A rental firm hires out cleaning machines by the week to hotels, offices and malls. It wants a self-driving vacuum robot for dry hard floors and carpet, working among guests. Units travel in vans, meet door frames and furniture, and are tended by temporary staff with no training.

People must see it coming over a reception desk and read which way it is about to turn. It must stop at a stair edge from full speed, and have an emergency stop within a standing adult's reach. Bag, filters and brush are changed without tools. With a flat battery, one person pushes it away. A depot fitter must replace a broken side panel in 15 minutes with hand tools.

It takes the firm's stock bag: 6 litres, felt, with a 70 mm collar grooved to 58 mm. The maker is a small builder of service robots. Two fitters assemble in batches at benches, and tooling money is short.

| Target | Limit |
|---|---|
| Yearly volume | 200 |
| Build cost | under €9,000 |
| Tooling, whole product | under €50,000 |
| Width / length | at most 700 / 900 mm |
| Height | 950 to 1,250 mm |
| Mass with battery | at most 90 kg |
| Circle needed to turn on the spot | at most 1.3 m |
| Cleaning path | at least 350 mm |
| Travel speed | at least 0.8 m/s |
| Running time | 3 h at 600 W, 25.6 V |
| Dirt carried | 3 kg |
| Door threshold crossed | 8 mm |
| Touch that stops it | at most 30 N |
| Push at 1 m height without tipping | 100 N |
| Exhaust air | filtered to H13 |

## Design

**Energy sets the weight**

Three hours at 600 W is 1,800 Wh. A lithium iron phosphate pack of 25.6 V × 80 Ah holds 2,048 Wh and weighs 20 kg. Lead at about 35 Wh/kg would need 51 kg and take an 80 kg robot past 110 kg. I take 80 kg as the design mass.

**A tower that turns in a corridor**

The pack goes lowest, then the bag box, the fan and the head. Standing the 230 mm deep battery behind the bag would stretch the 818 mm body past 900 mm.

Two drive wheels sit near mid-length, with four casters around them. The bar's ends sweep a radius of about 555 mm, so the robot turns in 1.11 m. An axle 200 mm further back would need about 1.48 m. The drives lie end to end with 28 mm between them. This gives a 486 mm track and 611 mm over the wheel covers.

**Keeping the drive wheels on the floor**

Rigid wheels between four casters would hang over any hollow. Each wheel therefore rides on a folded 4 mm steel arm with 10 mm of travel each way. The spring gives 2.8 N/mm × 36 mm = 100 N. Through the arm that is 100 × 192/120 = 160 N at the tyre, and the drive's own weight adds about 60 N, so 220 N in all.

At an 8 mm step the tyre bears on the edge 39 mm ahead of its axle, only 81 mm behind the arm's pivot. The load there is 220 × 120/81 = 326 N, and 326 N × 0.039 m = 12.7 Nm. That is above the 9 Nm rating but inside the 18 Nm peak, for the moment it lasts. The front casters carry about 190 N and need 0.78 × 190 = 148 N of push, or 7.4 Nm a wheel. At 95 rpm the robot travels 1.0 m/s.

The wheel centre overhangs the outer bearing by 31 mm. A gearbox shaft shouldn't carry that in hire use, so a turned housing holds two 6004 bearings. The outer one sees 220 × 58.5/27.5 = 470 N. A sideways skid of 132 N at the floor can add 132 × 100/27.5 = 480 N, still far below the bearing's static rating of about 5,000 N.

**A brush that follows the floor**

The roller is 400 mm long and 68 mm across. Fixed to the chassis, it would lift or dig in with every caster. Its deck hinges behind and runs on two gauge wheels, which let the bristles bend 1.5 mm. A slot at the lift pin lets the deck ride over thresholds.

The lift rod pulls at least 84 mm from the hinge. A 4 kg deck with its centre 240 mm out needs 9.4 Nm, or at most about 112 N, and the self-locking actuator gives 200 N.

A 120 W motor drives the roller through a 2:1 toothed belt. The rated 0.45 Nm equals 13 N of drag at the bristle tips. The roller turns on flanged 608 bearings and slides out sideways once an end cap is off.

**From carpet to clean air**

A bag on the deck would add up to 3 kg of dirt to 4 kg of deck, and the brush pressure would change as it filled. The bag stays in the body instead, and a 40 mm bore hose bends as the deck moves. The bag lies in a sheet drawer that leads its collar onto the inlet spigot. The dust box is rotomoulded polypropylene, which suits a hollow part at 200 a year. The 400 W fan sits between foam rings in a lined aluminium box and blows through an H13 filter and the door's slots.

**A face that looks before it turns**

Lamps on a fixed mast would cost less, but they say "careful" rather than "left". A head with lit eyes, its top at 1,093 mm, turns 60° each way ahead of the body.

Taken as 2 kg at 170 mm radius, it needs 0.058 kg m² × 8 rad/s² = 0.46 Nm, against 0.8 Nm rated. Two 6805 bearings carry it. A clutch slips at 1.7 Nm, which is 7 N at the rim, so a child's hand stops it. The eyes' cable runs through the 18 mm bore of the neck.

**Skins that customers will break**

One injection mould for a side shell some 850 mm tall could take the whole tooling sum. The large covers are vacuum-formed in 3 mm ABS, which asks for draft, rounded edges and routed openings. Flat panels are laser-cut. Small fittings are printed. The neck collar is the one injection-moulded piece, and its shape opens in a plain two-part mould.

**A frame from sheet and bar**

The chassis is 3 mm steel. Its hangers, ribs and stools locate by tabs in slots, so they need little fixturing before welding. Four 20 mm square aluminium posts carry two bolted shelves. A 100 N push gives each post at most 25 N × 612 mm = 15 Nm, about 17 MPa even across a 6.6 mm hole. Shafts, pins and spring seats are turned.

**Seeing, touching, stopping**

Braking unloads the wheels a little, because the arm pivots 50 mm above the floor: 220 × 120/(120 + 0.6 × 50) = 176 N each. At friction 0.6 that gives 211 N, 2.6 m/s² and a stop in 190 mm. The nose sensors see a drop 288 mm ahead of the front casters. Dusty polish may give only 0.4, and then the stop takes 265 mm. The controller therefore caps travel at 0.8 m/s, which needs 170 mm there.

A laser scanner, a depth camera and sonars slow the robot before contact. The nose bar is the last sensor. Its two springs rise from 15 to 24 N over 8 mm.

The emergency stop opens two channels to a safety relay. The relay cuts the contactor, the motor drivers' torque and the brake coils.

**Power, leads and hoses**

The battery feeds a 60 A fuse, an isolator and a contactor, then a fused lead for each driver. Leads plug into keyed sockets on the electronics tray and at the junction boxes. Slack lets a side shell come 150 mm off before it is unplugged. The brake cables bend on ten diameters.

**Two fitters, then untrained hands**

Drives, deck, shelves and head are built on the bench, then set into the frame from below upward. The side skins go on last.

Bag and filters come out through the rear door. Two thumb screws free the hood, two more the roller cap. Five screws hold each side shell. A twist-lock knob at the back frees both wheel brakes. The battery slides out behind the back panel.

**Check against the targets**

- Width 611 mm, length about 818 mm over bar and knobs, height 1,093 mm: met.
- Mass: 80 kg by estimate, to be weighed.
- Turning circle 1.11 m: met.
- Cleaning path 400 mm and speed 0.8 m/s, as capped: met. Pick-up from hard floor and carpet is to be tested.
- Running time: met by calculation with a new pack, at 88 % of its capacity. A pack that has lost more than 12 % falls short, so the depot must replace it by then.
- Dirt: the 6-litre stock bag fits; 3 kg in it is to be tested.
- Threshold: within the motors' peak torque, to be tested. The bar's ends clear the floor by 10 mm, and by 4 mm with the rear casters on the step.
- Touch: 24 N at full travel, met by calculation on the nose bar only, and only from ahead: in a turn its ends strike sideways, which its switches don't feel. The hood's corners and the sides feel no touch and rely on the sonars, and the back has neither: missed at all four. Touch-sensitive edges that trip below 30 N must cover them, bar ends included, at the price of another plug on each side shell. Their profile, its give after the trip and their circuit have to be worked out.
- Tipping: pushed backward, the robot first rocks about 3.5° until the drive arms reach their stops. It then holds 785 N × (0.165 − 0.018) m = 115 Nm, or 115 N at 1 m, met by calculation. Sideways, with the casters turned inward, is to be tested.
- Stair edge: 167 mm remains for reaction at 0.8 m/s, or 118 mm at friction 0.4, to be tested on polished floors.
- H13 exhaust: filter fitted; the seals are to be tested.
- Emergency stop: about 0.9 m up, but the head hangs over it and leaves some 25 mm above the button's middle, too little for a palm: missed. The button must move out from under the head.
- Seen over a reception desk: not shown. The eyes sit 1,011 mm up; the buyer must give the desk's height, and the sight lines have to be worked out. Whether guests read the coming turn needs a trial.
- Tool-free bag, filters and brush: met, by a quarter-turn latch, thumb screws and knurled nuts.
- Hand pushing and the 15-minute panel change: to be tested.
- Cost and tooling: not costed; parts, labour and moulds must be priced before release. Formed shells, printed fittings, laser-cut sheet and bought drives serve them.

These weak spots stay open:
- The low nose scrapes where a ramp steeper than about 3 % begins. Units travel in vans, so the whole nose must rise, as the bar's middle scrapes from about 6 %; how far depends on the steepest ramp, which the buyer must name. Lashing points aren't in the model yet.
- The bar's 8 mm cannot absorb a collision at full speed. A safety-rated laser scanner must replace the present one and stop the robot short of a guest, through a circuit that releases by itself, since the safety relay waits for its reset button. Its field has to be worked out, it needs a wider notch than the hood's 66 mm, and its price weighs on the €9,000.
- Above roughly 10 Nm a wheel the front casters lift, so they go light at a threshold, and the 18 Nm peak isn't for accelerating. The controller's torque limit and the pitch on a step have to be worked out.
- A shoulder stay yields at a pull of about 37 N. It needs thicker sheet or a brace.

**Not yet fit to meet guests**

The model that follows still lacks the touch edges, the new scanner, a freely reached emergency stop, a higher nose, lashing points and stronger stays. All hold up its release.

design.py (build123d, millimetres) builds the pieces and their assembly, and ends with product, the parts list, where each made piece names the folder of its shop programs. Its other words: bodies: what moves as one, the first standing still; joins: how the copies of a body hold; joints: a tree, each at 0 in the pose drawn; stops: copies that meet at the end of a range; loops: pins that close a linkage; couples: gears, screws, belts and cables; rolls: how it runs on the floor; springs: their two ends; cables: drawn only; order: each copy with the way it comes from, and how far; show: about six seconds of the product at work; along: threaded on before the wire is fixed; bends: pressed aside as the other moves; in_place: wound, tied or threaded where it sits; yearly: how many are made in a year; spec: the ratings, loads, sizes and flows of such a product; turn: leaves its place by turning; drives: what moves each axis; tools: tool points with their payload; unit: two parts of one bought reducer or screw. Part 1 of 5:

FILE: design.py
import functools
import math

from build123d import *

# The robot faces -y, +x is its left, and the origin lies on the floor under the drive axle.

UP, DOWN, AHEAD, BEHIND, LEFT, RIGHT = (0, 0, 1), (0, 0, -1), (0, -1, 0), (0, 1, 0), (1, 0, 0), (-1, 0, 0)
SIDES = (1, -1)
CLEAR = {3: 3.4, 4: 4.5, 5: 5.5, 6: 6.6}  # clearance holes, ISO 273
PITCH = {3: 0.5, 4: 0.7, 5: 0.8, 6: 1, 8: 1.25}
CLINCH = {3: (4.2, 6.3, 1.5), 4: (5.4, 7.9, 2), 5: (6.4, 8.7, 2), 6: (8.7, 11, 4)}  # hole, body, height
INSERT_HOLE, TAPPING_PILOT = 5, 2.8
BOND = 0.1  # glue line

# ---------------------------------------------------------------- skin
WALL = 3  # formed ABS shells
SEAM = 1.5
WASHER_GAP = 1.2  # a rubber washer of 1.5, drawn down
# Centre strip from the scanner slot over the shoulders: middle line (y, z), edge under the trim band (x, y, z)
STRIP_ROWS = [
    ((-274, 215), (99, -261, 215)), ((-273, 285), (100, -260, 285)), ((-271, 375), (104, -257, 375)),
    ((-264, 475), (111, -250, 473)), ((-249, 580), (122, -235, 575)), ((-224, 667), (135, -211, 659)),
    ((-182, 749), (155, -168, 739)), ((-118, 824), (180, -100, 808)), ((-35, 878), (197, -16, 861)),
    ((55, 910), (194, 60, 894)), ((140, 922), (170, 138, 908)),
    ((218, 906), (146, 211, 891)), ((271, 859), (135, 263, 849)), ((289, 790), (130, 287, 788)), ((290, 730), (130, 290, 730)),
]
STRIP_SEAM_Y = 160  # chest panel to top cover
CHEST_PULL, TOP_PULL = 42, 113  # forming directions, degrees up from straight ahead
CHEST_REACH, TOP_REACH = (0, 0.84), (0.68, 1)  # their shares of the strip, with the margins that are trimmed off
# Side shell in plan (x, y): at the hip an arc round the wheel cover, at the waist one curve
HIP_X, HIP_R, HIP_HALF = 297, 580, (-178, 160)
HIP_FRONT = [(95, -260), (148, -242), (186, -227), (218, -214), (250, -200)]
HIP_REAR = [(248, 205), (205, 245), (160, 272), (95, 302)]
WAIST = [(95, -259), (143, -236), (173, -208), (196, -167), (215, -113), (226, -54), (227, 10), (215, 95), (191, 170), (165, 231), (138, 273), (95, 310)]
KNEE_Z, KNEE_RISE, KNEE_HALF, FLARE = 316, 58, 230, 160  # the hip runs out into the waist above the wheel cover
TUCK, TUCK_Y = 0.05, 175  # the hip's ends draw in toward the floor
SHOULDER_Z, SHOULDER_GAIN = (625, 885), 0.035
SKIRT_Z, LOBE_Z, LOBE_Y = 60, 26, (-88, 140)
HOOD_NOTCH = [(-178, SKIRT_Z), (-181, 115), (-197, 198), (-203, 233), (-215, 233)]  # where the side shell gives way to the hood (y, z)
# Trim band: crease and outer edge on the side shell, one pair for each row of the centre strip, and more down the back
BAND_T, BAND_GAP, BAND_LAP, BAND_BREAK = 2, 1.4, 1, 4
BAND_ROWS = [
    ((135, -247, 215), (148, -242, 215)), ((136, -247, 285), (149, -242, 285)), ((141, -242, 375), (154, -236, 375)),
    ((149, -234, 473), (161, -225, 471)), ((162, -218, 575), (172, -206, 570)), ((178, -196, 657), (187, -180, 649)),
    ((200, -152, 739), (204, -138, 723)), ((224, -85, 801), (225, -78, 775)), ((235, -10, 844), (235, -10, 813)),
    ((230, 60, 873), (230, 60, 838)), ((212, 135, 882), (213, 132, 848)),
    ((189, 198, 868), (194, 186, 837)), ((166, 244, 830), (178, 225, 810)), ((158, 252, 782), (170, 234, 775)), ((156, 253, 730), (167, 236, 730)),
]
BAND_BACK = [(605, (155, 252), (166, 236)), (465, (156, 256), (168, 243)), (325, (158, 270), (173, 262)), (185, (158, 273), (174, 264)), (SKIRT_Z, (158, 273), (174, 264))]
BAND_PADS = (2, 9, 16, 22, 28, 35, 44, 53)  # stations of the foam tape
SLOT_Z, SLOT_TOP, SLOT_HALF = 234, 273, 213  # scanner slot
SLOT_EDGE = [(0, -275), (100, -263), (149, -245), (178, -233), (200, -223)]
RING_Z, RING_D, RING_ID, RING_T, RING_SCREW = 203, 314, 266, 4, (108, 104)
COVER_D, COVER_T, INSET_T, INSET_W, INSET_Z = 286, 3, 2, 30, (-32, 126)
TWIN_SONAR, TWIN_IN_COVER, TWIN_IN_FLANK = (46, 23), -5, (233, 36, 594)
LENS_LOW = [(-68, 783), (-38, 766), (-5, 762), (45, 769), (86, 792), (102, 847)]  # shoulder light (y, z)
LENS_HIGH = [(-10, 816), (50, 838)]
LENS_PAD_X, STAY_SPOT = 222, (231, 2, 750)
BUTTON_SPOT, BEZEL_D, BEZEL_TAB, HEX_R, BUTTON_TRAVEL = (0, -183, 744), 136, (36, 116), 36, 2
BUTTON_FLOOR, BUTTON_SCREW_R = -22, 43.5
CAMERA_SPOT, CAMERA_SLOT = (0, -243, 590), (86, 26)
CAMERA, CAMERA_SCREW_X, CAMERA_WINDOW = (90, 25, 25), 22.5, (-17.5, 12.5)
CAMERA_DIP, CAMERA_LENS = 10, (5, -13.5)  # it looks so many degrees down from a place above and behind the slot's middle, and sees the floor from 0.5 m ahead of the bar
STOP_SPOT, STOP_HOLE = (0, 212, 908), 22.5  # IEC 60947-5-1, 22 mm
# Hood: faces as (point, outward direction), rounded all over
HOOD_Z, HOOD_R, HOOD_REAR, HOOD_GAP = 27, 14, -186, (188, 48)
HOOD_FRONT = ((0, -460, HOOD_Z), (0, -1, 0.115))
HOOD_CORNER = ((238, -426, HOOD_Z), (0.72, -0.69, 0.14))
HOOD_FLANK = ((263, -250, 115), (1, 0, 0.19))
HOOD_FACES = [
    HOOD_FRONT, HOOD_CORNER, HOOD_FLANK,
    ((268, -250, HOOD_Z), (1, 0, 0.05)),  # lower flank
    ((0, -350, 226), (0, -0.04, 1)),  # top
    ((0, -438, 209), (0, -0.38, 1)),  # brow
    ((230, -250, 229), (0.8, -0.06, 0.6)),  # shoulder
]
PAD_FACES = [((0, -310, 235), (0, -0.03, 1)), ((0, -364, 226), (0, -0.7, 1)), ((168, -300, 228), (0.7, -0.1, 1)), ((138, -352, 226), (0.5, -0.5, 1))]
SCANNER_NOTCH = (33, -246)
SONAR_X, SONAR_Z, SONAR_D, SONAR_HOLE, CORNER_SONAR = 138, 173, 21, 25, (230, -404, 178)
CORNER_SONAR_D, CORNER_SONAR_HOLE, CORNER_SONAR_CUP = 30, 34, 7
HOOD_SCREW_FLANK = (250, -220, 183)
HOOD_MAGNET, MAGNET_D, MAGNET_H, KEEPER_T = (186, -456, 60), 16, 4.5, 1
HOOD_TILT, HOOD_WAY = 3.5, (0, -330, 17)  # tilted up so many degrees, the hood slides off this way over the bumper
BAR_Y, BAR_Z, BAR_D, BAR_WALL = -484, 30, 22, 1.5  # nose bar: a tube whose ends sweep ahead and down
BAR_STRAIGHT, BAR_HORN, BAR_BEND, BAR_ANGLE, BAR_DROOP = 280, 45, 200, 12, 40
BACK_Y, BACK_TOP, BACK_HALF, BACK_T = 290, 785, 129, 4
DOOR_HALF, DOOR_Z, HINGE_Z, LATCH = 107, (406, 748), (470, 690), (75, 621)
PANEL_Z, PANEL_X = 290, 68  # isolator and charge socket
RELEASE_Z, RELEASE_TRAVEL = 146, 12  # pull knob that frees both wheel brakes
BOWDEN_BEND = 10  # least bend radius of its cables, in diameters
# Head and neck
HEAD_D, HEAD_H, HEAD_Z, NECK_Y, HEAD_TURN, NECK_RANGE = 484, 164, 1011, 32, -20, 60
FACE_Y, RIM_T, RIM, RIM_MOUTH, VISOR = -122, 8, (207, 70.5), (202, 67.5), (181, 61)  # half axes
HEAD_SEAM, HEAD_POST_R, EYE_X = 0.25, 150, 80
EYE_WINDOW, EYE_PLUG = (88, 62), (30, -34)
EYE_BOARD, EYE_HOLES, EYE_PLATE_Y, EYE_STANDOFF, HEAD_FLOOR = (108, 80), (49, 35), -114, 8, -62
COLLAR, COLLAR_FLANGE = [(65, 930), (71, 917), (75, 898), (77, 872), (78, 835)], 186  # (radius, z)
COLLAR_ROOT_R, COLLAR_CORE = WALL / 2, (230, 790)  # fillet on the flange; width and foot of the mould's core

# ---------------------------------------------------------------- frame, all
CHASSIS_Z, PLATE, CHASSIS_HALF, FLANGE_TOP = 165, 3, 205, 225
CHASSIS_TOP = CHASSIS_Z + PLATE
NOSE_Y, NOSE_Z, NOSE_HALF, NOSE_R, TONGUE = -415, (46, 110), 200, 6, 85
POST, POST_X, POST_Y = 20, 145, (-80, 200)
RIB_X, RIB_DEPTH = 77, 20
RIB_TABS, TAB_L, TAB_H, TAB_PLAY = (-350, -200), 20, 2.5, 0.2  # what is welded to the chassis stands on tabs in its slots
POST_DOWEL, TRAY_PINS = (6.5, 6.5, 7), (90, 6)  # dowel in each post's foot: place and depth; holes that pin the battery tray for welding
SEAT_WASHER = (9, 4.3, 0.8)  # ISO 7089 M4, between the bowed shell and its flat seats
SEAT_GAP = SEAT_WASHER[2] + 0.05
MID_Z, TOP_Z, TOP_T, SHELF_R, SHELF_SCREW_Z = 402, 780, 4, 4, 422
TOP_FLANGE_Y, BLOCK_SCREW = (-100, 250), (50, 801)
TRAY_Y, TRAY_Z, TRAY_SCREW_Z = POST_Y[0] - POST / 2, (300, 735), (320, 700)
SCANNER_Y, FOOT_TAB = -182, (60, -244, 289)
CASTERS, CASTER_Z, CASTER_D, CASTER_TRAIL, CASTER_HOLES = [(s * x, y) for x, y in ((163, -215), (135, 195)) for s in SIDES], 100, 75, 30, 26
STOOL_W, STOOL_HALF = 70, 43
BATTERY, BATTERY_Y, STRAP_SCREW = (244, 230, 198), 85, (14, 220)  # it slides out between the rear posts
BATTERY_SOCKETS = {"plus": (-100, 178, 16), "minus": (-76, 178, 16), "bus": (-46, 178, 10), "charge": (PANEL_X, 178, 24)}  # on its back: x, height, width
GROMMETS = [(s * x, y) for x, y in ((60, -52), (60, -140), (104, -50)) for s in SIDES]
WING_X, WING_Y, WING_GROMMET_X = 242, (-280, -236), 212
# Cliff sensors: a pair that looks ahead of the nose, one ahead of each tyre, and one behind each rear caster
CLIFF, CLIFF_FLANGE, CLIFF_HOLE_X = (44, 16, 12), 1.5, 17.5
CLIFF_X, CLIFF_TILT, CLIFF_MOUNT_Z, CLIFF_FLANK, CLIFF_REAR = 150, 35, (62, 90), (233, -256), (100, 266)
# ---------------------------------------------------------------- drive units
WHEEL_D, WHEEL_W, TRACK, GEAR_RATIO = 200, 44, 486, 30
AXLE_Z = WHEEL_D / 2
ARM_T, ARM_X, ARM_FLOOR, ARM_TOP, ARM_LIP = 4, (92, 180), 26, 150, (28, 40)
ARM_PIVOT, WHEEL_TRAVEL = (-120, 50), 10  # a low pivot far ahead, so that driving and braking change the tyre's load little
HANGER_T, HANGER_TABS, SIDE_PLAY, CLIP_PLAY = 5, (-126, -84), 0.6, 0.7  # the plays take up what bending, welding and coating add
ARM_MID, HANGER_HALF = sum(ARM_X) / 2, (ARM_X[1] - ARM_X[0]) / 2 + 1 + SIDE_PLAY + HANGER_T
STOP_PIN, STOP_D, BUMP_PAD = (-90, 136), 20, (30, 50)  # the sleeve ends the droop, the pad under the chassis the rise
ARM_SWING = math.degrees(math.asin(WHEEL_TRAVEL / -ARM_PIVOT[0]))
STOP_FACE = ARM_PIVOT[0] + (Vector(STOP_PIN) - Vector(ARM_PIVOT)).rotate(Axis.Z, ARM_SWING).X - STOP_D / 2
GEARBOX_PILOT, GEARBOX_PCD = 50, 70
SPIGOT_L = 1.5  # the housing's spigot and its inner bearing end 0.5 short of the gearbox's pilot, so that both flanges seat on a thin arm too
HUB = (49, 81)  # the wheel's hub, from the arm's face
KEYS = {"stub": (5, 18, -16.5, 14, 3), "wheel": (6, 25, 65, 20, 3.5), "roller": (5, 18, -13, 16, 3)}  # DIN 6885 A: width, length, middle, shaft, depth
SPRING_Y, SEAT_T = 72, 2
WHEEL_SPRING = dict(wire=3.5, outer=40, active_coils=11, free_length=167, fitted_length=CHASSIS_Z - ARM_FLOOR - ARM_T - 2 * SEAT_T)
# ---------------------------------------------------------------- cleaning deck
ROLLER_D, ROLLER_L, ROLLER_Y, CORE_D, CORE_BORE = 68, 400, -350, 36, 15.5
BRISTLE_BITE, GAUGE_D, GAUGE_Y, GAUGE_SET = 1.5, 40, -274, 3  # the deck runs on two gauge wheels, set in slots so that the bristles bend this much on the floor
ROLLER_Z, CORE_L, STUB_DEPTH, SHAFT_FLAT = ROLLER_D / 2 - BRISTLE_BITE, ROLLER_L - 0.6, 26, 3.5
DECK_Y, DECK_Z, DECK_HALF, DECK_T, END_T = (-388, -301), (7.5, 78), 215, 2, 10
DECK_PIVOT, DECK_ARM_X, DECK_LIFT = (-105, 60), 50, 8
DECK_HANGER_X = DECK_ARM_X + 5 + SIDE_PLAY
END_SCREW_Z, SOLE_SCREW_Y, GUARD_SCREW = 67, (-381, -313), [(-315, 42), (-360, 100)]
STRIP_T, STRIP_CLAMP_Z, STRIP_SCREW_X = 1.5, (13, 23), (80, 180)  # the strip's free lip bends under 10 N
ROLLER_DOOR, CAP_T, CAP_SCREW, CAP_DOWEL = 52, 6, [(-362, 67), (-313, 32)], [(-381, 32), (-335, 67)]  # the roller slides out through this opening
ROLLER_SEAT, BEARING_FLANGE = 21.99, (25, 1.5)  # 22 N7, for an F608
BELT_PITCH, BELT_W, PULLEY_TEETH, BELT_CENTRES, BELT_ANGLE = 3, 9, (40, 20), 80.4, 72  # HTD 252-3M-9
PULLEY_R = [n * BELT_PITCH / 2 / math.pi for n in PULLEY_TEETH]
BRUSH_MOTOR = (ROLLER_Y + BELT_CENTRES * math.cos(math.radians(BELT_ANGLE)), ROLLER_Z + BELT_CENTRES * math.sin(math.radians(BELT_ANGLE)))
LIFT_TOP, LIFT_FOOT, LIFT_FLOAT, LIFT_SLACK, LUG_T = (-160, 140), (-325, 96), 10, 3, 4
LIFT_L = math.dist(LIFT_TOP, LIFT_FOOT)
LIFT_STROKE = LIFT_L - (Vector(LIFT_TOP) - Vector(DECK_PIVOT) - (Vector(LIFT_FOOT) - Vector(DECK_PIVOT)).rotate(Axis.Z, -DECK_LIFT)).length
BUMPER_X, BUMPER_TRAVEL, GUIDE_Y = 106, 8, NOSE_Y - 30
ROD_Y, CARRIER_Z, CARRIER_HALF, SWITCH_TAB = BAR_Y + BAR_D / 2, BAR_Z + BAR_D / 2, 206, (86, 127)
CARRIER_Y, CARRIER_TIP = (BAR_Y - 3, BAR_Y + 16), GUIDE_Y - BUMPER_TRAVEL - 3
CENTRE_TAB, END_TAB, END_TAB_X, TAB_SCREW_Y, TAB_SCREW_PITCH = 40, 14, 177, -472.5, 14
GUIDE_SLOT = (14.6, 12.2)  # wider than the rod, so that the bar can swing when it is struck at one end
BUMPER_SPRING = dict(wire=1.2, outer=20, active_coils=5, free_length=40, fitted_length=GUIDE_Y - ROD_Y - 2)
GUIDE_SCREW_Z, SWITCH_SCREW = (58, 70), [(-429.9, 52.9), (-440.2, 75.1)]  # V3 microswitch, holes 22.2 x 10.3
# ---------------------------------------------------------------- air path, all
BORE, DUCT_D, DUCT_Z, DUCT_END, HOSE_Y, HOSE_BEND = 38, 40, 45, -225, -62, 90
BOX_HALF, BOX_Y, BOX_H, BOX_R, BOX_WALL = 115, (-25, 245), 220, 12, 4
BOX_TOP, BOX_MID = MID_Z + BOX_H, MID_Z + BOX_H / 2
MOUTH, MOUTH_R, INLET_Z, INLET_HOLE, OUTLET_D, OUTLET_SCREW_R, LID_SCREW_Z = (182, 150), 9, 540, 45, 70, 55, 93
BED, BED_Z = (110, 200), BOX_MID - MOUTH[1] / 2 + 0.5  # the box's floor rises to the mouth's sill and carries the bag's drawer
DRAWER_HALF, DRAWER_Y, DRAWER_H, DRAWER_T, COLLAR_GROOVE = 87, (-13, 248), 146, 1.5, 58
GUARD_SLOT, GUARD_PITCH = 4, 6  # finger guards in the fan's inlet and outlet
GUARD_COLUMNS, GUARD_ROWS, GUARD_SLOT_L, GUARD_BAR = 23, 2, 36, 4  # the outlet's slots
FOAM_T, FOAM_GAP, LID_T, SPACER_D = 6, 4, 10, 8  # spacers stop each foam seal at a third's squeeze
FAN_HALF, FAN_BOX_Y, FAN_FLOOR, FAN_ROOF = 95, (65, 231), BOX_TOP + FOAM_GAP, TOP_Z - FOAM_GAP
RING_FREE, RING_SQUEEZED, FAN_SPIGOT = 10, 7, 72
FAN_Y = sum(FAN_BOX_Y) / 2
HEPA, HEPA_Y, HEPA_Z, HEPA_STUD_X = (160, 100, 30), FAN_BOX_Y[1] + FOAM_GAP, 692, 86
# ---------------------------------------------------------------- neck drive, all
NECK_FOOT, NECK_HOUSING_H, NECK_BORE, NECK_FLANGE = TOP_Z + TOP_T, 50, 18, (55, 6)
NECK_TOP, GEAR_Z, GEAR_W, GEAR_HUB = HEAD_Z + HEAD_FLOOR - 8, 768, 8, 12
MODULE, NECK_TEETH, BACKLASH = 1, (60, 30), 0.1
MESH_PLAY = 0.2  # added to the gears' centre distance, for the play of their screws and the acetal's growth
PINION_Y = NECK_Y - MODULE * sum(NECK_TEETH) / 2 - MESH_PLAY
NECK_SHOULDER, CLUTCH_D, CLUTCH_L = NECK_FOOT + NECK_HOUSING_H, 12, 16
NECK_DOG_D, NECK_DOG_Z, NECK_STOP_D, NECK_STOP_R, NECK_STOP_DEPTH = 8, NECK_SHOULDER + 7, 6, 24.25, 9  # a dowel in the tube meets two in the housing
NECK_STOP_ANGLE = NECK_RANGE + math.degrees(math.asin((NECK_DOG_D + NECK_STOP_D) / 2 / NECK_STOP_R))
ANGLE_RING, ANGLE_RING_Z = (44, 30.1, 4), NECK_SHOULDER + 12  # absolute encoder
# ---------------------------------------------------------------- electrical units on the tray: width, height, depth, places (x, z), ribbed
TRAY_UNITS = {
    "Wheel driver": (130, 76, 30, [(-68, 348)], True),
    "Motor driver": (60, 76, 26, [(38, 348), (104, 348)], True),
    "Distribution block": (120, 44, 30, [(-65, 430), (-65, 484)], False),
    "Safety relay": (110, 45, 45, [(72, 430)], False),
    "Converter 12V": (74, 50, 26, [(72, 492)], True),
    "Converter 5V": (74, 50, 26, [(-65, 543)], True),
    "Modem": (80, 56, 24, [(72, 556)], False),
    "Computer": (120, 110, 48, [(-68, 632)], True),
    "Speaker": (70, 40, 25, [(-68, 712)], False),
}
JUNCTIONS = {"Nose junction": (140, 30, 18), "Side junction": (94, 30, 18)}
NOSE_JUNCTION_Y, SIDE_JUNCTION = -298, (30, 421)
CABLE_CLIP_Z, CABLE_CLIP_W, CABLE_CLIP_T, COVER_LEAD_D = 340, 20, 1.5, 3  # a clip in each side shell keeps the wheel cover's leads off the tyre
# Each unit's keyed sockets, in rows: height above its middle, pitch, and the sockets' widths by name
SOCKETS = {
    "Wheel driver": [(27, 30, {"bus out": 10, "stop": 14, "supply": 22, "bus in": 10}),
                     (-27, 22, {"right encoder": 12, "right brake": 10, "right motor": 16, "left motor": 16, "left brake": 10, "left encoder": 12})],
    "Motor driver": [(27, 28, {"supply": 22, "stop": 10}), (0, 36, {"bus out": 10, "bus in": 10}), (-27, 0, {"motor": 24})],
    "Distribution block": [(12, 22, {"minus": 14, "link": 14, "plus": 14}), (-12, 38, {1: 22, 2: 22, 3: 22})],
    "Safety relay": [(12, 21, dict.fromkeys(("supply", "release", "controller", "reset", "button"), 12)), (-12, 21, dict.fromkeys(("wheels", "brush", "charger", "contactor", "fan"), 12))],
    "Converter 12V": [(-15, 24, dict.fromkeys(("supply", "computer", "controller"), 14))],
    "Converter 5V": [(-15, 24, dict.fromkeys(("speaker", "supply", "modem"), 14))],
    "Modem": [(-18, 40, {"supply": 12, "network": 16})],
    "Computer": [(-45, 28, dict.fromkeys(("camera", "scanner", "supply", "network"), 16)), (45, 60, {"sound": 10, "controller": 10})],
    "Speaker": [(-10, 40, {"supply": 10, "sound": 10})],
    "Nose junction": [(0, 17, dict.fromkeys(("right flank", "right cliff", "right bumper", "trunk", "hood", "left bumper", "left cliff", "left flank"), 11))],
    "Side junction": [(0, 18, dict.fromkeys(("trunk", "ring", "cover sonar", "sonar", "lamp"), 11))],
}
SOCKET_W, SOCKET_H, SOCKET_DEPTH = 13, 4, 3
CONTROLLER, CONTROLLER_AT, CONTROLLER_HOLES, STANDOFF = (120, 100), (70, 650), (55, 45), 10
# The controller's plugs: place (x, y) on the board
PLUGS = {"supply": (-42, -38), "bus": (-26, -38), "lift": (-10, -38), "nose": (14, -38), "stop": (40, -38), "right cliff": (46, -20), "left cliff": (46, -6), "angle": (46, 8),
         "right": (-42, 38), "button": (-26, 38), "head": (-10, 38), "neck": (8, 38), "computer": (23, 38), "left": (40, 38)}
POWER_X, POWER_Y = 168, 120  # contactor and fuse


# ================================================================ features
def facing(point, way, x_dir=None):
    return Plane(origin=point, x_dir=x_dir, z_dir=way).location


def level(z):
    return Plane((0, 0, z), LEFT, UP)


def across(y):
    return Plane((0, y, 0), LEFT, BEHIND)


def sketch_plane(axis, start, end):
    """Where a sketch lies that is extruded from start to end. Its coordinates: (y, z) along x, (x, z) along y, (x, y) along z."""
    return {"x": Plane.YZ.offset(start), "y": Plane.XZ.offset(-end), "z": Plane.XY.offset(start)}[axis]


def both_halves(half):
    """An outline from its left half."""
    return [*half, *[(-x, y) for x, y in reversed(half) if x]]


def prism(axis, start, end, corners, radius=0, mode=Mode.ADD):
    with BuildSketch(sketch_plane(axis, start, end)) as outline:
        Polygon(*corners, align=None)
        if radius:
            fillet(outline.vertices(), radius)
    extrude(outline.sketch, end - start, dir=sketch_plane(axis, start, end).z_dir, mode=mode)


def block(xs, ys, zs, radius=0, axis="z", mode=Mode.ADD):
    """A box between these coordinates, its edges along one axis rounded."""
    spans = dict(x=sorted(xs), y=sorted(ys), z=sorted(zs))
    along = spans.pop(axis)
    (a, b), (c, d) = spans.values()
    prism(axis, *along, [(a, c), (b, c), (b, d), (a, d)], radius, mode)


def span(width, middle=0):
    return middle - width / 2, middle + width / 2


def rods(places, d, start, end, mode=Mode.ADD):
    """A cylinder along each place's z."""
    with Locations(*[at * Pos(0, 0, (start + end) / 2) for at in places]):
        Cylinder(d / 2, abs(end - start), mode=mode)


def rod(d, start, end, at=Location(), mode=Mode.ADD):
    rods([at], d, start, end, mode)


def bore(d, start, end, at=Location()):
    rods([at], d, start, end, Mode.SUBTRACT)


def holes(places, d, depth=14):
    """A hole under each screw's head."""
    rods(places, d, 1, -depth, Mode.SUBTRACT)


def tapped(places, d, start, depth):
    """Blind threads that begin start under each screw's head, with the tap drill's hole and point below."""
    core, floor = d - PITCH[d], start + depth + 3 * PITCH[d]
    rods(places, d, 1 - start, -start - depth, Mode.SUBTRACT)
    rods(places, core, -start, -floor, Mode.SUBTRACT)
    with Locations(*[at * Pos(0, 0, -floor) for at in places]):
        Cone(0, core / 2, core * 0.3, align=(Align.CENTER, Align.CENTER, Align.MAX), mode=Mode.SUBTRACT)


def reamed(places, d, depth):
    """Blind seats for dowels, with the drill's hole and point below."""
    core, floor = d - 0.2, depth + 0.5
    rods(places, d, 1, -depth, Mode.SUBTRACT)
    rods(places, core, 0, -floor, Mode.SUBTRACT)
    with Locations(*[at * Pos(0, 0, -floor) for at in places]):
        Cone(0, core / 2, core * 0.3, align=(Align.CENTER, Align.CENTER, Align.MAX), mode=Mode.SUBTRACT)


def turned(profile, at=Location(), mode=Mode.ADD):
    """A profile of (diameter, z), revolved."""
    with BuildSketch(Plane(at * Plane.XZ.location)) as section:
        Polygon(*[(d / 2, z) for d, z in profile], align=None)
    revolve(section.sketch, Plane(at).location.z_axis, mode=mode)


def fold(axis, start, end, corners, t, radius=None):
    """Folded sheet. The corners are those of one face; the metal lies to their left."""
    radius, points = radius or t, [Vector(p) for p in corners]
    ways = [(b - a).normalized() for a, b in zip(points, points[1:])]
    lefts = [Vector(-w.Y, w.X) for w in ways]
    others = [p + (m + n) * (t / (1 + m.dot(n))) for p, m, n in zip(points, lefts[:1] + lefts, lefts + lefts[-1:])]
    with BuildSketch() as section:
        Polygon(*[(p.X, p.Y) for p in points + others[::-1]], align=None)
        for k in range(1, len(points) - 1):
            outside, inside = (points[k], others[k]) if ways[k - 1].cross(ways[k]).Z > 0 else (others[k], points[k])
            fillet(section.vertices().sort_by_distance(inside)[0], radius)
            fillet(section.vertices().sort_by_distance(outside)[0], radius + t)
    plane = sketch_plane(axis, start, end)
    extrude(plane * section.sketch, end - start, dir=plane.z_dir)


def ring_of(count, radius, first=0):
    return [Rot(0, 0, first + 360 * k / count) * Pos(radius, 0, 0) for k in range(count)]


def under(places, depth, turned_over=False):
    """The places further down each screw: for the nut, insert or washer that goes with it."""
    return [at * Pos(0, 0, -depth) * Rot(180 * turned_over, 0, 0) for at in places]


def seen_from(origin, places):
    return [origin.inverse() * at for at in places]


def mirrored(part):
    with BuildPart() as other:
        add(part.mirror(Plane.YZ))
    return other.part


def paired(at):
    """A place on the left and its twin on the right."""
    plane, flip = Plane(at), lambda v: Vector(-v.X, v.Y, v.Z)
    return [at, facing(flip(plane.origin), flip(plane.z_dir), flip(plane.x_dir))]


# ================================================================ the skin's surfaces
def turned_up(origin, degrees):
    """A plane that looks ahead and so many degrees up."""
    a = math.radians(degrees)
    return Plane(origin, LEFT, (0, -math.cos(a), math.sin(a)))


def lofted(rows):
    """A smooth face through rows of points."""
    return Shell.make_loft([Wire([Edge.make_spline(row, parameters=list(range(len(row))))]) for row in rows]).face()


def sunk(face, depth, columns, rows, reach=(0, 1)):
    """The face that lies depth under a face, everywhere; reach is the stretch of it that is wanted."""
    spots = [[(i / columns, reach[0] + (reach[1] - reach[0]) * j / rows) for i in range(columns + 1)] for j in range(rows + 1)]
    return lofted([[face.position_at(u, v) - face.normal_at(u, v) * depth for u, v in row] for row in spots])


def part_of(solid, face, way, end):
    """What lies of a solid before (0) or beyond (-1) a face, seen along way."""
    return solid.solid().split(face, Keep.ALL).sort_by(Axis((0, 0, 0), way))[end]


def keep_under(builder, face, way):
    add(part_of(builder.part, face, way, 0), mode=Mode.REPLACE)


def keep_over(builder, face, way):
    add(part_of(builder.part, face, way, -1), mode=Mode.REPLACE)


def on(face, point, lift=0, x_dir=None):
    """The plane that touches a face nearest to a point, lifted off it."""
    at = face.location_at(Vector(point)).position
    normal = face.normal_at(at)
    return Plane(origin=at + normal * lift, x_dir=x_dir and Vector(x_dir) - normal * normal.dot(Vector(x_dir)), z_dir=normal)


@functools.cache
def strip_face(depth=0, reach=None):
    """Chest and shoulders: crowned rows between the bands."""
    if reach:
        return sunk(strip_face(), depth, 8, 24, reach)
    return lofted([[Vector(x, y + (ey - y) * (x / ex) ** 2, z + (ez - z) * (x / ex) ** 2) for x in range(-240, 241, 60)] for (y, z), (ex, ey, ez) in STRIP_ROWS])


@functools.cache
def side_face(depth=0, reach=None):
    """The left flank: the hip's plan runs over into the waist's, which widens a little to the shoulder."""
    if depth or reach:
        return sunk(side_face(), depth, 44, 6 if reach else 24, reach or (0, 1))
    front, rear = (Vector(HIP_X - HIP_R + math.sqrt(HIP_R**2 - y**2), y) for y in HIP_HALF)
    arc = Edge.make_three_point_arc(front, (HIP_X, 0), rear)
    nose, tail = [Vector(p) for p in HIP_FRONT], [Vector(p) for p in HIP_REAR]
    hip = Wire([Edge.make_spline([*nose, front], [(nose[1] - nose[0]).normalized(), arc % 0]), arc, Edge.make_spline([rear, *tail], [arc % 1, (tail[-1] - tail[-2]).normalized()])])
    plans = [[line @ (k / 44) for k in range(45)] for line in (hip, Edge.make_spline([Vector(p) for p in WAIST]))]

    def spot(low, high, z):
        knee = KNEE_Z + KNEE_RISE * math.cos(math.pi * min(abs(low.Y) / KNEE_HALF, 1))
        share = 1 / (1 + (max(z - knee, 0) / FLARE) ** 2) ** 2
        gain = 1 + SHOULDER_GAIN * (max(z - SHOULDER_Z[0], 0) / (SHOULDER_Z[1] - SHOULDER_Z[0])) ** 2
        tuck = TUCK * (max(abs(low.Y) - TUCK_Y, 0) / 100 * max(1 - z / KNEE_Z, 0)) ** 2
        p = (high + (low - high) * share) * (1 - tuck)
        return Vector(p.X * gain, p.Y, z)

    return lofted([[spot(low, high, z) for low, high in zip(*plans)] for z in range(-40, 921, 40)])


@functools.cache
def band_rails(count=56):
    """Inner edge, crease and outer edge of the left band's underside, from the scanner slot over the shoulder to the skirt."""
    given = [[edge, *pair] for (_, edge), pair in zip(STRIP_ROWS, BAND_ROWS)][1:] + [[(BACK_HALF + 1, BACK_Y, z), (*b, z), (*c, z)] for z, b, c in BAND_BACK]
    given[0] = [(x, y, SLOT_TOP) for x, y, _ in given[0]]
    run = [0]
    for p, q in zip(given, given[1:]):
        run.append(run[-1] + math.dist(p[1], q[1]))
    curves = [Edge.make_spline([Vector(row[k]) for row in given], parameters=run).geom_adaptor() for k in range(3)]
    rails = []
    for k in range(count + 1):
        a, b, c = (Vector(curve.Value(run[-1] * k / count)) for curve in curves)
        a = Vector(a.X, BACK_Y + BAND_GAP, a.Z) if a.Y > 0 and a.Z < BACK_TOP else on(strip_face(), a, BAND_GAP).origin
        row = [a, on(side_face(), b, BAND_GAP).origin, on(side_face(), c, BAND_GAP).origin]
        rails.append([Vector(p.X, p.Y, {0: SLOT_TOP, count: SKIRT_Z}.get(k, p.Z)) for p in row])
    return rails


def band_sections():
    """For each station the band's corners: four on the underside, with the crease broken, and four over them."""
    rails = band_rails()
    for k, (a, b, c) in enumerate(rails):
        before, after = rails[max(k - 1, 0)], rails[min(k + 1, len(rails) - 1)]
        low, high = (b + (end - b).normalized() * BAND_BREAK for end in (a, c))
        at_a, m, flat, n, at_c = (facet.cross(after[i] - before[i]).normalized() for facet, i in ((b - a, 0), (b - a, 1), (high - low, 1), (c - b, 1), (c - b, 2)))
        crease = [p + (side + flat) * (BAND_T / (1 + side.dot(flat))) for p, side in ((high, n), (low, m))]
        crease = [Vector(p.X, p.Y, b.Z) for p in crease] if k in (0, len(rails) - 1) else crease
        yield [a, low, high, c, c + (BAND_T / at_c.X, 0, 0), *crease, a + (BAND_T / at_a.X, 0, 0)]


def on_hip(y, z, lift):
    way = Vector(math.sqrt(HIP_R**2 - y**2), y, 0).normalized()
    return facing(Vector(HIP_X - HIP_R, 0, z) + way * (HIP_R + lift), way, UP)


def hip_plate(outline, lift, thick):
    """An outline (y, z about the ring's centre) bent onto the hip's arc."""
    arc = Edge.make_circle(HIP_R + lift, Plane((HIP_X - HIP_R, 0, 0), AHEAD, UP), 65, 115)
    face = (Face.extrude(arc, (0, 0, 500)) & Solid.extrude(Plane.YZ * Pos(0, RING_Z) * outline.face(), (400, 0, 0))).faces()[0]
    add(Solid.thicken(face, math.copysign(thick, face.normal_at().X)))


def on_hood(face, point, lift=0):
    plane = Plane(face[0], z_dir=face[1])
    return facing(Vector(point).project_to_plane(plane) + plane.z_dir * lift, plane.z_dir)


def faceted(faces, depth, room):
    """A body between flat faces, each given for the left half, with all edges rounded; depth sinks its surface."""
    with BuildPart() as core:
        block(*room)
        for (x, y, z), (i, j, k) in faces:
            for s in SIDES if i else (1,):
                split(bisect_by=Plane((s * x, y, z), z_dir=(s * i, j, k)).offset(-HOOD_R), keep=Keep.BOTTOM)
        offset(amount=HOOD_R - depth, kind=Kind.ARC)
    return core.part


@functools.cache
def hood_body(depth):
    with BuildPart() as body:
        add(faceted(HOOD_FACES, depth, (span(700), (-550, HOOD_REAR + 16), (0, 300))))
        add(faceted(PAD_FACES, depth, (span(500), (-450, HOOD_REAR + 10), (198, 300))))
    return body.part


def head_quarter(depth, side=1):
    """A quarter of the head's ellipse, from the seam to the crown."""
    a, b = HEAD_D / 2 - depth, side * (HEAD_H / 2 - depth)
    return Edge.make_bezier((a, 0), (a, b), (0, b), weights=[1, math.sqrt(0.5), 1])


@functools.cache
def head_body(depth):
    with BuildPart() as body:
        with BuildSketch(Plane.XZ):
            with BuildLine():
                top, bottom = (head_quarter(depth, side) for side in SIDES)
                add([top, bottom])
                Line(top @ 1, bottom @ 1)
            make_face()
        revolve(axis=Axis.Z)
    return body.part.rotate(Axis.Z, -90)


# ================================================================ places
HERE = [Location()]
BOTH_HIPS = [Location(), Rot(0, 0, 180)]
BUTTON_PLANE, CAMERA_PLANE, STOP_PLANE = (on(strip_face(), p, 0, LEFT) for p in (BUTTON_SPOT, CAMERA_SPOT, STOP_SPOT))
BUTTON, CAMERA_AT, STOP_AT = BUTTON_PLANE.location, CAMERA_PLANE.location, STOP_PLANE.location
CHEST, TOP = turned_up(BUTTON_SPOT, CHEST_PULL), turned_up(STOP_SPOT, TOP_PULL)
LENS = Pos(0, *CAMERA_LENS) * Rot(math.degrees(math.asin(CAMERA_PLANE.z_dir.Z)) + CAMERA_DIP, 0, 0)  # the camera's face, seen from its slot
STAY_PLANE = on(side_face(), STAY_SPOT, WASHER_GAP)
STAY_PLANE = Plane(STAY_PLANE.origin, z_dir=(STAY_PLANE.z_dir.X, STAY_PLANE.z_dir.Y, 0))
HEAD = Pos(0, NECK_Y, HEAD_Z) * Rot(0, 0, HEAD_TURN)
NECK = Pos(0, NECK_Y, 0)
AXLES = [facing((s * ARM_X[1], 0, AXLE_Z), (s, 0, 0), UP) for s in SIDES]
BELT_WAY = (0, math.cos(math.radians(BELT_ANGLE)), math.sin(math.radians(BELT_ANGLE)))
ROLLER = facing((0, ROLLER_Y, ROLLER_Z), LEFT, UP)
ROLLER_ENDS = [ROLLER, ROLLER * Rot(180, 0, 0)]
BELT = facing((DECK_HALF, ROLLER_Y, ROLLER_Z), LEFT, BELT_WAY)
MOTOR = BELT * Pos(BELT_CENTRES, 0, 0)
LIFT_WAY = (Vector(0, *LIFT_FOOT) - Vector(0, *LIFT_TOP)).normalized()
LIFT = facing((0, *LIFT_TOP), LIFT_WAY, LEFT)
FAN = Pos(0, FAN_Y, FAN_FLOOR + 2 + RING_SQUEEZED)
FAN_H = TOP_Z - FAN_FLOOR - 2 - 2 * RING_SQUEEZED
LID_Y = BOX_Y[1] + FOAM_GAP
HINGE_X, HINGE_T = SEAM / 2 - DOOR_HALF, 4
HINGES = [Pos(HINGE_X, BACK_Y + HINGE_T, z) for z in HINGE_Z]
LATCH_AT = facing((LATCH[0], BACK_Y, LATCH[1]), BEHIND, LEFT)
RESET = facing((0, BACK_Y, PANEL_Z), BEHIND)
RELEASE = facing((0, BACK_Y - BACK_T, RELEASE_Z), BEHIND, LEFT)
GAUGES = [facing((s * (DECK_ARM_X + LUG_T), GAUGE_Y, GAUGE_D / 2), (s, 0, 0), UP) for s in SIDES]
TRAY_FACE = TRAY_Y - PLATE
CONTROLLER_PLACE = facing((CONTROLLER_AT[0], TRAY_Y - STANDOFF, CONTROLLER_AT[1]), AHEAD, LEFT)
EYES = [facing((s * EYE_X, EYE_PLATE_Y + EYE_STANDOFF + 1.6, 0), AHEAD, LEFT) for s in SIDES]
SCANNER = facing((0, SCANNER_Y, 205), AHEAD, LEFT)
CLIFF_SEAT = Pos(0, NOSE_Y, CLIFF_MOUNT_Z[0]) * Rot(180 - CLIFF_TILT, 0, 0) * Pos(0, CLIFF[1] / 2 + 4, 0)
CLIFFS = [*[Pos(s * CLIFF_X, 0, 0) * CLIFF_SEAT for s in SIDES], *[facing((s * CLIFF_FLANK[0], CLIFF_FLANK[1], CHASSIS_Z), DOWN, (0, -s, 0)) for s in SIDES],
          *[facing((s * CLIFF_REAR[0], CLIFF_REAR[1], CHASSIS_Z), DOWN, LEFT) for s in SIDES]]
WING_GROMMETS = [Pos(s * WING_GROMMET_X, CLIFF_FLANK[1], CHASSIS_TOP) for s in SIDES]
POWER_UNITS = [Pos(s * POWER_X, POWER_Y, CHASSIS_TOP) * Rot(0, 0, 90) for s in SIDES]
BRACKET_GROMMETS = [facing((70, SCANNER_Y, 200), AHEAD)]
JUNCTION_PLACES = {"Nose junction": [Pos(0, NOSE_JUNCTION_Y, CHASSIS_TOP)], "Side junction": [facing((s * (POST_X - POST / 2), *SIDE_JUNCTION), (s, 0, 0), BEHIND) for s in SIDES]}
PANEL_UNITS = [facing((s * PANEL_X, BACK_Y - BACK_T, PANEL_Z), AHEAD, LEFT) for s in SIDES]
SONARS = [on_hood(HOOD_FRONT, (x, -443, SONAR_Z)) for x in (-SONAR_X, 0, SONAR_X)]
CORNER_SONARS = paired(on_hood(HOOD_CORNER, CORNER_SONAR))


def on_tray(name):
    return [facing((x, TRAY_FACE, z), AHEAD, LEFT) for x, z in TRAY_UNITS[name][3]]


def sockets_of(name):
    """A unit's sockets by name: (x, y, width)."""
    return {key: (pitch * (k - (len(row) - 1) / 2), y, width) for y, pitch, row in SOCKETS[name] for k, (key, width) in enumerate(row.items())}


def unit_holes(width, height):
    """A bought unit's two tapped holes, across its back."""
    return [(s * (width / 2 - 10), s * (height / 2 - 10)) for s in SIDES]


def from_behind(places, spots, t):
    """Screws that hold units through a wall of t."""
    return [at * Pos(x, y, -t) * Rot(180, 0, 0) for at in places for x, y in spots]


def four(x, y):
    return [(i * x, j * y) for i in SIDES for j in SIDES]


def band_pad(k):
    before, (_, b, c), after = band_rails()[k - 1:k + 2]
    return on(side_face(), (b + c) / 2 + (c - b).normalized() * 2, BAND_GAP / 2, tuple(after[2] - before[2])).location


def head_post_screw():
    a = -math.acos(2 * (HEAD_POST_R + 3) / HEAD_D)
    out = Vector(HEAD_H * math.cos(a), 0, HEAD_D * math.sin(a)).normalized()
    return facing(Vector(HEAD_D / 2 * math.cos(a), 0, HEAD_H / 2 * math.sin(a)) + out * WASHER_GAP, out)


# Screws: the place of each head, z pointing out of the work
POST_FEET = [facing((s * POST_X, y, CHASSIS_Z), DOWN) for y in POST_Y for s in SIDES]
POST_DOWEL_SEAT = facing((*POST_DOWEL[:2], CHASSIS_TOP), DOWN)
POST_DOWELS = [Pos(s * POST_X, y, 0) * POST_DOWEL_SEAT for y in POST_Y for s in SIDES]
POST_HEADS = [Pos(s * POST_X, y, NECK_FOOT) for y in POST_Y for s in SIDES]
SHELF_SCREWS = [facing((s * (POST_X + POST / 2), y, SHELF_SCREW_Z), (s, 0, 0)) for y in POST_Y for s in SIDES]
TRAY_SCREWS = [facing((s * POST_X, TRAY_FACE, z), AHEAD) for z in TRAY_SCREW_Z for s in SIDES]
STAY_SCREWS = paired(facing((POST_X + POST / 2 + 2, POST_Y[0], STAY_PLANE.origin.Z), LEFT))
CASTER_SCREWS = [facing((x + i, y + j, CASTER_Z - 3), DOWN) for x, y in CASTERS for i, j in four(CASTER_HOLES, CASTER_HOLES)]
STRAP_SCREWS = [Pos(s * STRAP_SCREW[0], STRAP_SCREW[1], CHASSIS_TOP + PLATE) for s in SIDES]
GEARBOX_HOLES = [Pos(0, 0, 8) * at for at in ring_of(4, GEARBOX_PCD / 2, 45)]
RING_SCREWS = [on_hip(y, RING_Z + z, WASHER_GAP + RING_T) for y, z in four(*RING_SCREW)]
FLANK_SCREWS = paired(STAY_PLANE.location)
HOOD_SCREWS = paired(on_hood(HOOD_FLANK, HOOD_SCREW_FLANK, WASHER_GAP))
MAGNET_SEATS = paired(on_hood(HOOD_FRONT, HOOD_MAGNET, -WALL - KEEPER_T - MAGNET_H))
BOSS_Z = MAGNET_SEATS[0].position.Z
BOSS_SCREWS = [facing((s * HOOD_MAGNET[0], NOSE_Y + PLATE, BOSS_Z), BEHIND) for s in SIDES]
GUIDE_SCREWS = [facing((s * BUMPER_X, NOSE_Y + PLATE, z), BEHIND) for s in SIDES for z in GUIDE_SCREW_Z]
SWITCH_SCREWS = [facing((s * (BUMPER_X - 21), y, z), (-s, 0, 0)) for s in SIDES for y, z in SWITCH_SCREW]
CLIFF_HOLES = [Pos(s * CLIFF_HOLE_X, 0, CLIFF_FLANGE) for s in SIDES]
CLIFF_SCREWS = [at * hole for at in CLIFFS for hole in CLIFF_HOLES]
MOUNT_SCREWS = [facing((s * CLIFF_X + x, NOSE_Y + PLATE, CLIFF_MOUNT_Z[1] - 8), BEHIND) for s in SIDES for x in span(18)]
JUNCTION_SCREWS = [at for name, (w, h, _) in JUNCTIONS.items() for at in from_behind(JUNCTION_PLACES[name], unit_holes(w, h), PLATE)]
TAB_SCREWS = [Pos(x, TAB_SCREW_Y, CARRIER_Z + 2) for x in (-TAB_SCREW_PITCH, 0, TAB_SCREW_PITCH, END_TAB_X, -END_TAB_X)]
SCANNER_SCREWS = from_behind([SCANNER], [(20, 0), (-20, 0)], 2)
BRACKET_SCREWS = [Pos(s * 110, SCANNER_Y + 15, CHASSIS_TOP + 2) for s in SIDES]
SLOT_ROOF = SLOT_TOP - 4
SLOT_MID = (SLOT_Z + SLOT_ROOF - 2) / 2
SLOT_POST_SCREWS = [facing((s * x, SCANNER_Y + 2, SLOT_MID), BEHIND) for s in SIDES for x in (186, 202)]
FOOT_SCREWS = [facing((s * FOOT_TAB[0], *FOOT_TAB[1:]), BEHIND) for s in SIDES]
CHEST_SCREWS = [facing((s * BLOCK_SCREW[0], TOP_FLANGE_Y[0] + TOP_T, BLOCK_SCREW[1]), BEHIND) for s in SIDES]
COVER_SCREWS = [facing((s * BLOCK_SCREW[0], TOP_FLANGE_Y[1] - TOP_T, BLOCK_SCREW[1]), AHEAD) for s in SIDES]
BACK_SCREWS = [facing((s * x, BACK_Y, z), BEHIND) for x, z in ((95, 145), (95, 387), (BLOCK_SCREW[0], 768)) for s in SIDES]
HINGE_SCREWS = [facing((HINGE_X + x, BACK_Y - BACK_T, z + k), AHEAD) for x in (-12, 12) for z in HINGE_Z for k in (-14, 14)]
PANEL_SCREWS = from_behind(PANEL_UNITS, unit_holes(66, 66), BACK_T)
POWER_SCREWS = from_behind(POWER_UNITS, unit_holes(70, 50), PLATE)
UNIT_SCREWS = [at for name, (w, h, *_) in TRAY_UNITS.items() for at in from_behind(on_tray(name), unit_holes(w, h), PLATE)]
END_SCREWS = [facing((s * (DECK_HALF - END_T / 2), y, END_SCREW_Z), out) for s in SIDES for y, out in zip(DECK_Y, (AHEAD, BEHIND))]
SOLE_SCREWS = [facing((s * (DECK_HALF - END_T / 2), y, DECK_Z[0] - 1.5), DOWN) for s in SIDES for y in SOLE_SCREW_Y]
STRIP_SCREWS = [facing((s * x, DECK_Y[1] + STRIP_T + 1.5, sum(STRIP_CLAMP_Z) / 2), BEHIND) for s in SIDES for x in STRIP_SCREW_X]
CAP_SCREWS, CAP_DOWELS = ([facing((-DECK_HALF - CAP_T, y, z), RIGHT) for y, z in spots] for spots in (CAP_SCREW, CAP_DOWEL))
GUARD_SCREWS = [facing((DECK_HALF + 3, y, z), LEFT) for y, z in GUARD_SCREW]
MOTOR_HOLES = ring_of(4, 19, 45)
BOX_SCREWS = [facing((x, sum(BOX_Y) / 2 + y, MID_Z - PLATE), DOWN) for x, y in four(80, 90)]
ELBOW_SCREWS = [facing((s * 31, BOX_Y[0] - 4, INLET_Z), AHEAD) for s in SIDES]
LID_SCREWS = [facing((0, LID_Y + LID_T, BOX_MID + s * LID_SCREW_Z), BEHIND) for s in SIDES]
OUTLET_SCREWS = [Pos(0, FAN_Y, FAN_FLOOR + 2) * at for at in ring_of(4, OUTLET_SCREW_R, 45)]
FAN_BOX_SCREWS = [Pos(x, FAN_Y + y, NECK_FOOT) for x, y in four(FAN_HALF + 15, 58)]
HEPA_NUTS = [facing((s * HEPA_STUD_X, HEPA_Y + HEPA[2] + 2, HEPA_Z), BEHIND) for s in SIDES]
NECK_SCREWS = [NECK * Pos(0, 0, TOP_Z) * at * Rot(180, 0, 0) for at in ring_of(4, 24.5, 45)]
NECK_MOTOR_SCREWS = [facing((s * 8.5, PINION_Y, TOP_Z), DOWN) for s in SIDES]
GEAR_SCREWS = [facing((21, NECK_Y, GEAR_Z - GEAR_HUB / 2), LEFT), facing((7, PINION_Y, GEAR_Z - CLUTCH_L + 3.5), LEFT)]
NECK_DOG = NECK * Rot(0, 0, HEAD_TURN) * facing((0, NECK_BORE / 2, NECK_DOG_Z), BEHIND)
NECK_STOPS = [NECK * Rot(0, 0, 90 + s * NECK_STOP_ANGLE) * Pos(NECK_STOP_R, 0, NECK_SHOULDER) for s in SIDES]
READER_HOLES = [Rot(0, 0, -90 + s * 40) * Pos(NECK_STOP_R, 0, 2) for s in SIDES]
READER = NECK * Pos(0, 0, NECK_SHOULDER)
HEAD_HOLES = [Pos(0, 0, HEAD_FLOOR + 2) * at for at in ring_of(3, 21, 90)]
HEAD_POSTS = [Rot(0, 0, a) for a in (30, 90, 150)]
EYE_SCREWS = from_behind(EYES, four(*EYE_HOLES), 0)
CONTROLLER_SCREWS = [CONTROLLER_PLACE * Pos(x, y, 1.6) for x, y in four(*CONTROLLER_HOLES)]
BEZEL_HOLES = [Pos(0, 0, BUTTON_FLOOR - 3) * at * Rot(180, 0, 0) for at in ring_of(3, BUTTON_SCREW_R, 90)]

CAMERA_HOLES = [facing((s * CAMERA_SCREW_X, 0, -CAMERA[2] - 3), DOWN) for s in SIDES]
# Pins: the place of the head's underside, and the grip
ARM_PINS = [facing((s * (ARM_MID + HANGER_HALF), y, z), (s, 0, 0), AHEAD) for y, z in (STOP_PIN, ARM_PIVOT) for s in SIDES]
DECK_PINS = [facing((s * (DECK_HANGER_X + LUG_T), *DECK_PIVOT), (s, 0, 0), DOWN) for s in SIDES]
LIFT_PINS = [facing((7, *p), LEFT, way) for p, way in ((LIFT_TOP, DOWN), (LIFT_FOOT, UP))]
PINS = {"Arm pin": (12, 2 * HANGER_HALF + CLIP_PLAY, 9), "Deck pin": (8, DECK_HANGER_X + LUG_T - DECK_ARM_X + CLIP_PLAY, 6), "Lift pin": (8, 14.2, 6)}  # diameter, grip, clip
E_CLIPS = {6: (12, 0.7), 9: (18.5, 1.1)}  # DIN 6799: groove to outside and thickness


# ================================================================ shells and trim
def ribbon(sections):
    """A solid through many-cornered sections: a spline along each corner, and ruled faces between them."""
    rails = [Edge.make_spline(list(corners), parameters=list(range(len(sections)))) for corners in zip(*sections)]
    faces = [Face.make_surface_from_curves(a, b) for a, b in zip(rails, rails[1:] + rails[:1])]
    return Solid(Shell(faces + [Face(Wire.make_polygon(sections[end])) for end in (0, -1)])).fix()


@functools.cache
def make_trim_band_left():
    with BuildPart() as band:
        add(ribbon(list(band_sections())))
    return band.part


def make_trim_band_right():
    return mirrored(make_trim_band_left())


def seen_along(plane, points):
    return [Vector(*tuple(plane.to_local_coords(Vector(p)))[:2]) for p in points]


def strip_outline(plane, first, last):
    """The centre strip between two planes, as seen along a forming direction."""
    face = strip_face()
    edge = Edge.make_spline([on(face, a + (BAND_LAP, 0, 0)).origin for a, _, _ in band_rails() if a.Y < 0 or a.Z > BACK_TOP - 40])
    ends = [Vector(edge.intersect(cut).sort_by(Axis.Y)[-1]) for cut in (first, last)]
    side = edge.trim(*(edge.param_at_point(p) for p in ends))
    left = seen_along(plane, [side @ (k / 24) for k in range(25)])
    right = [Vector(-p.X, p.Y) for p in left]
    middle = seen_along(plane, [face.intersect(Axis(cut.origin, cut.y_dir)).vertices().sort_by_distance(p)[0] for cut, p in zip((first, last), ends)])
    with BuildSketch() as outline:
        with BuildLine():
            Spline(*left)
            Spline(*right)
            Spline(left[0], middle[0], right[0])
            Spline(left[-1], middle[1], right[-1])
        make_face()
    return outline.sketch


def neck_hole(plane):
    """Where the collar passes the chest, outside and inside, as seen along the forming direction."""
    spots = []
    for at in ring_of(20, COLLAR[-2][0] + 1):
        plumb = Axis((NECK * at).position, UP)
        both = seen_along(plane, [strip_face(depth, CHEST_REACH).find_intersection_points(plumb)[-1][0] for depth in (0, WALL)])
        spots.append(sorted(both, key=lambda p: p.Y)[at.position.Y > 0])
    return Face(Wire([Edge.make_spline(spots, periodic=True)]))


def make_chest_panel():
    outline, neck = strip_outline(CHEST, level(SLOT_TOP + SEAM), across(STRIP_SEAM_Y - 2.5 * SEAM)), neck_hole(CHEST)
    with BuildPart() as chest:
        with BuildSketch():
            add(outline)
            add(neck, mode=Mode.SUBTRACT)
            with Locations(*seen_along(CHEST, [BUTTON_PLANE.origin])):
                Circle(BUTTON_SCREW_R + 8, mode=Mode.SUBTRACT)
            with Locations(*seen_along(CHEST, [CAMERA_PLANE.origin])):
                SlotOverall(CAMERA_SLOT[0], CAMERA_SLOT[1] * CAMERA_PLANE.z_dir.dot(CHEST.z_dir), mode=Mode.SUBTRACT)
        extrude(amount=400, both=True)
        keep_under(chest, chest_from(CHEST, 0), UP)
        keep_over(chest, chest_from(CHEST, WALL), UP)
    return chest.part


def make_top_cover():
    outline = strip_outline(TOP, across(STRIP_SEAM_Y + SEAM), level(BACK_TOP + 6 * SEAM))
    with BuildPart() as cover:
        with BuildSketch():
            add(outline)
            with Locations(*seen_along(TOP, [STOP_PLANE.origin])):
                Circle(STOP_HOLE / 2, mode=Mode.SUBTRACT)
        extrude(amount=150, both=True)
        keep_under(cover, chest_from(TOP, 0, TOP_REACH), UP)
        keep_over(cover, chest_from(TOP, WALL, TOP_REACH), UP)
    return cover.part


def lens_outline(more=0):
    with BuildSketch() as outline:
        with BuildLine():
            Spline(*LENS_LOW)
            Spline(LENS_LOW[0], *LENS_HIGH, LENS_LOW[-1])
        make_face()
        fillet(outline.vertices(), 5)
        if more:
            offset(amount=more)
    return outline.sketch


@functools.cache
def make_side_shell_left():
    seam = [on(side_face(), b + (c - b).normalized() * 2).origin for _, b, c in band_rails()]
    seam = [(seam[0].Y, SLOT_TOP), *[(p.Y, p.Z) for p in seam[1:-1]], (seam[-1].Y, SKIRT_Z)]
    lens = lens_outline()
    with BuildPart() as shell:
        with BuildSketch(Plane.YZ.offset(60)):
            with BuildLine():
                Spline(*seam)
                skirt = [(LOBE_Y[1] + 30, SKIRT_Z), (LOBE_Y[1], LOBE_Z), (LOBE_Y[0], LOBE_Z), (LOBE_Y[0] - 10, SKIRT_Z)]
                FilletPolyline(seam[-1], *skirt, HOOD_NOTCH[0], radius=8)
                FilletPolyline(*HOOD_NOTCH, (HOOD_NOTCH[-1][0], SLOT_TOP), seam[0], radius=4.5)
            make_face()
            add(lens, mode=Mode.SUBTRACT)
            with Locations(TWIN_IN_FLANK[1:]):
                SlotOverall(*TWIN_SONAR, mode=Mode.SUBTRACT)
            with Locations((0, RING_Z + TWIN_IN_COVER + 8)):
                SlotOverall(80, 40, rotation=90, mode=Mode.SUBTRACT)  # for the cover's sonar and the ring's lead
        extrude(amount=260)
        keep_under(shell, side_face(), LEFT)
        keep_over(shell, side_face(WALL), LEFT)
        holes(RING_SCREWS + FLANK_SCREWS[:1], CLEAR[5])
    return shell.part


def make_side_shell_right():
    return mirrored(make_side_shell_left())


def make_hood():
    with BuildPart() as hood:
        add(hood_body(0))
        add(hood_body(WALL), mode=Mode.SUBTRACT)
        block(span(600), (-500, HOOD_REAR), (HOOD_Z, 300), mode=Mode.INTERSECT)
        block(span(2 * SCANNER_NOTCH[0]), (SCANNER_NOTCH[1], 0), (200, 300), 6, mode=Mode.SUBTRACT)
        block(span(2 * HOOD_GAP[0]), (-480, -440), (0, HOOD_GAP[1]), 6, "y", Mode.SUBTRACT)  # over the bumper's tabs
        holes(SONARS, SONAR_HOLE, 6)
        holes(CORNER_SONARS, CORNER_SONAR_HOLE, 6)
        holes(HOOD_SCREWS, CLEAR[5], 8)
    return hood.part


def make_light_ring():
    with BuildSketch() as outline:
        Circle(RING_D / 2)
        Circle(RING_ID / 2, mode=Mode.SUBTRACT)
        with Locations(*four(*RING_SCREW)):
            Circle(2.5, mode=Mode.SUBTRACT)
    with BuildPart() as ring:
        hip_plate(outline.sketch, WASHER_GAP, RING_T)
    return ring.part


def make_wheel_cover():
    with BuildSketch() as outline:
        Circle(COVER_D / 2)
        with Locations((0, INSET_Z[0] + INSET_W / 2)):
            Circle(INSET_W / 2, mode=Mode.SUBTRACT)
            Rectangle(INSET_W, INSET_Z[1] - INSET_Z[0] - INSET_W / 2, align=(Align.CENTER, Align.MIN), mode=Mode.SUBTRACT)
    with BuildPart() as cover:
        hip_plate(outline.sketch, WASHER_GAP + RING_T + BOND, COVER_T)
    return cover.part


def make_cover_inset():
    with BuildSketch() as outline:
        with Locations((0, sum(INSET_Z) / 2 - 2)):
            RectangleRounded(INSET_W + 12, INSET_Z[1] - INSET_Z[0] + 12, 4)
        with Locations((0, TWIN_IN_COVER)):
            SlotOverall(*TWIN_SONAR, rotation=90, mode=Mode.SUBTRACT)
    with BuildPart() as inset:
        hip_plate(outline.sketch, WASHER_GAP + RING_T - INSET_T, INSET_T)
    return inset.part
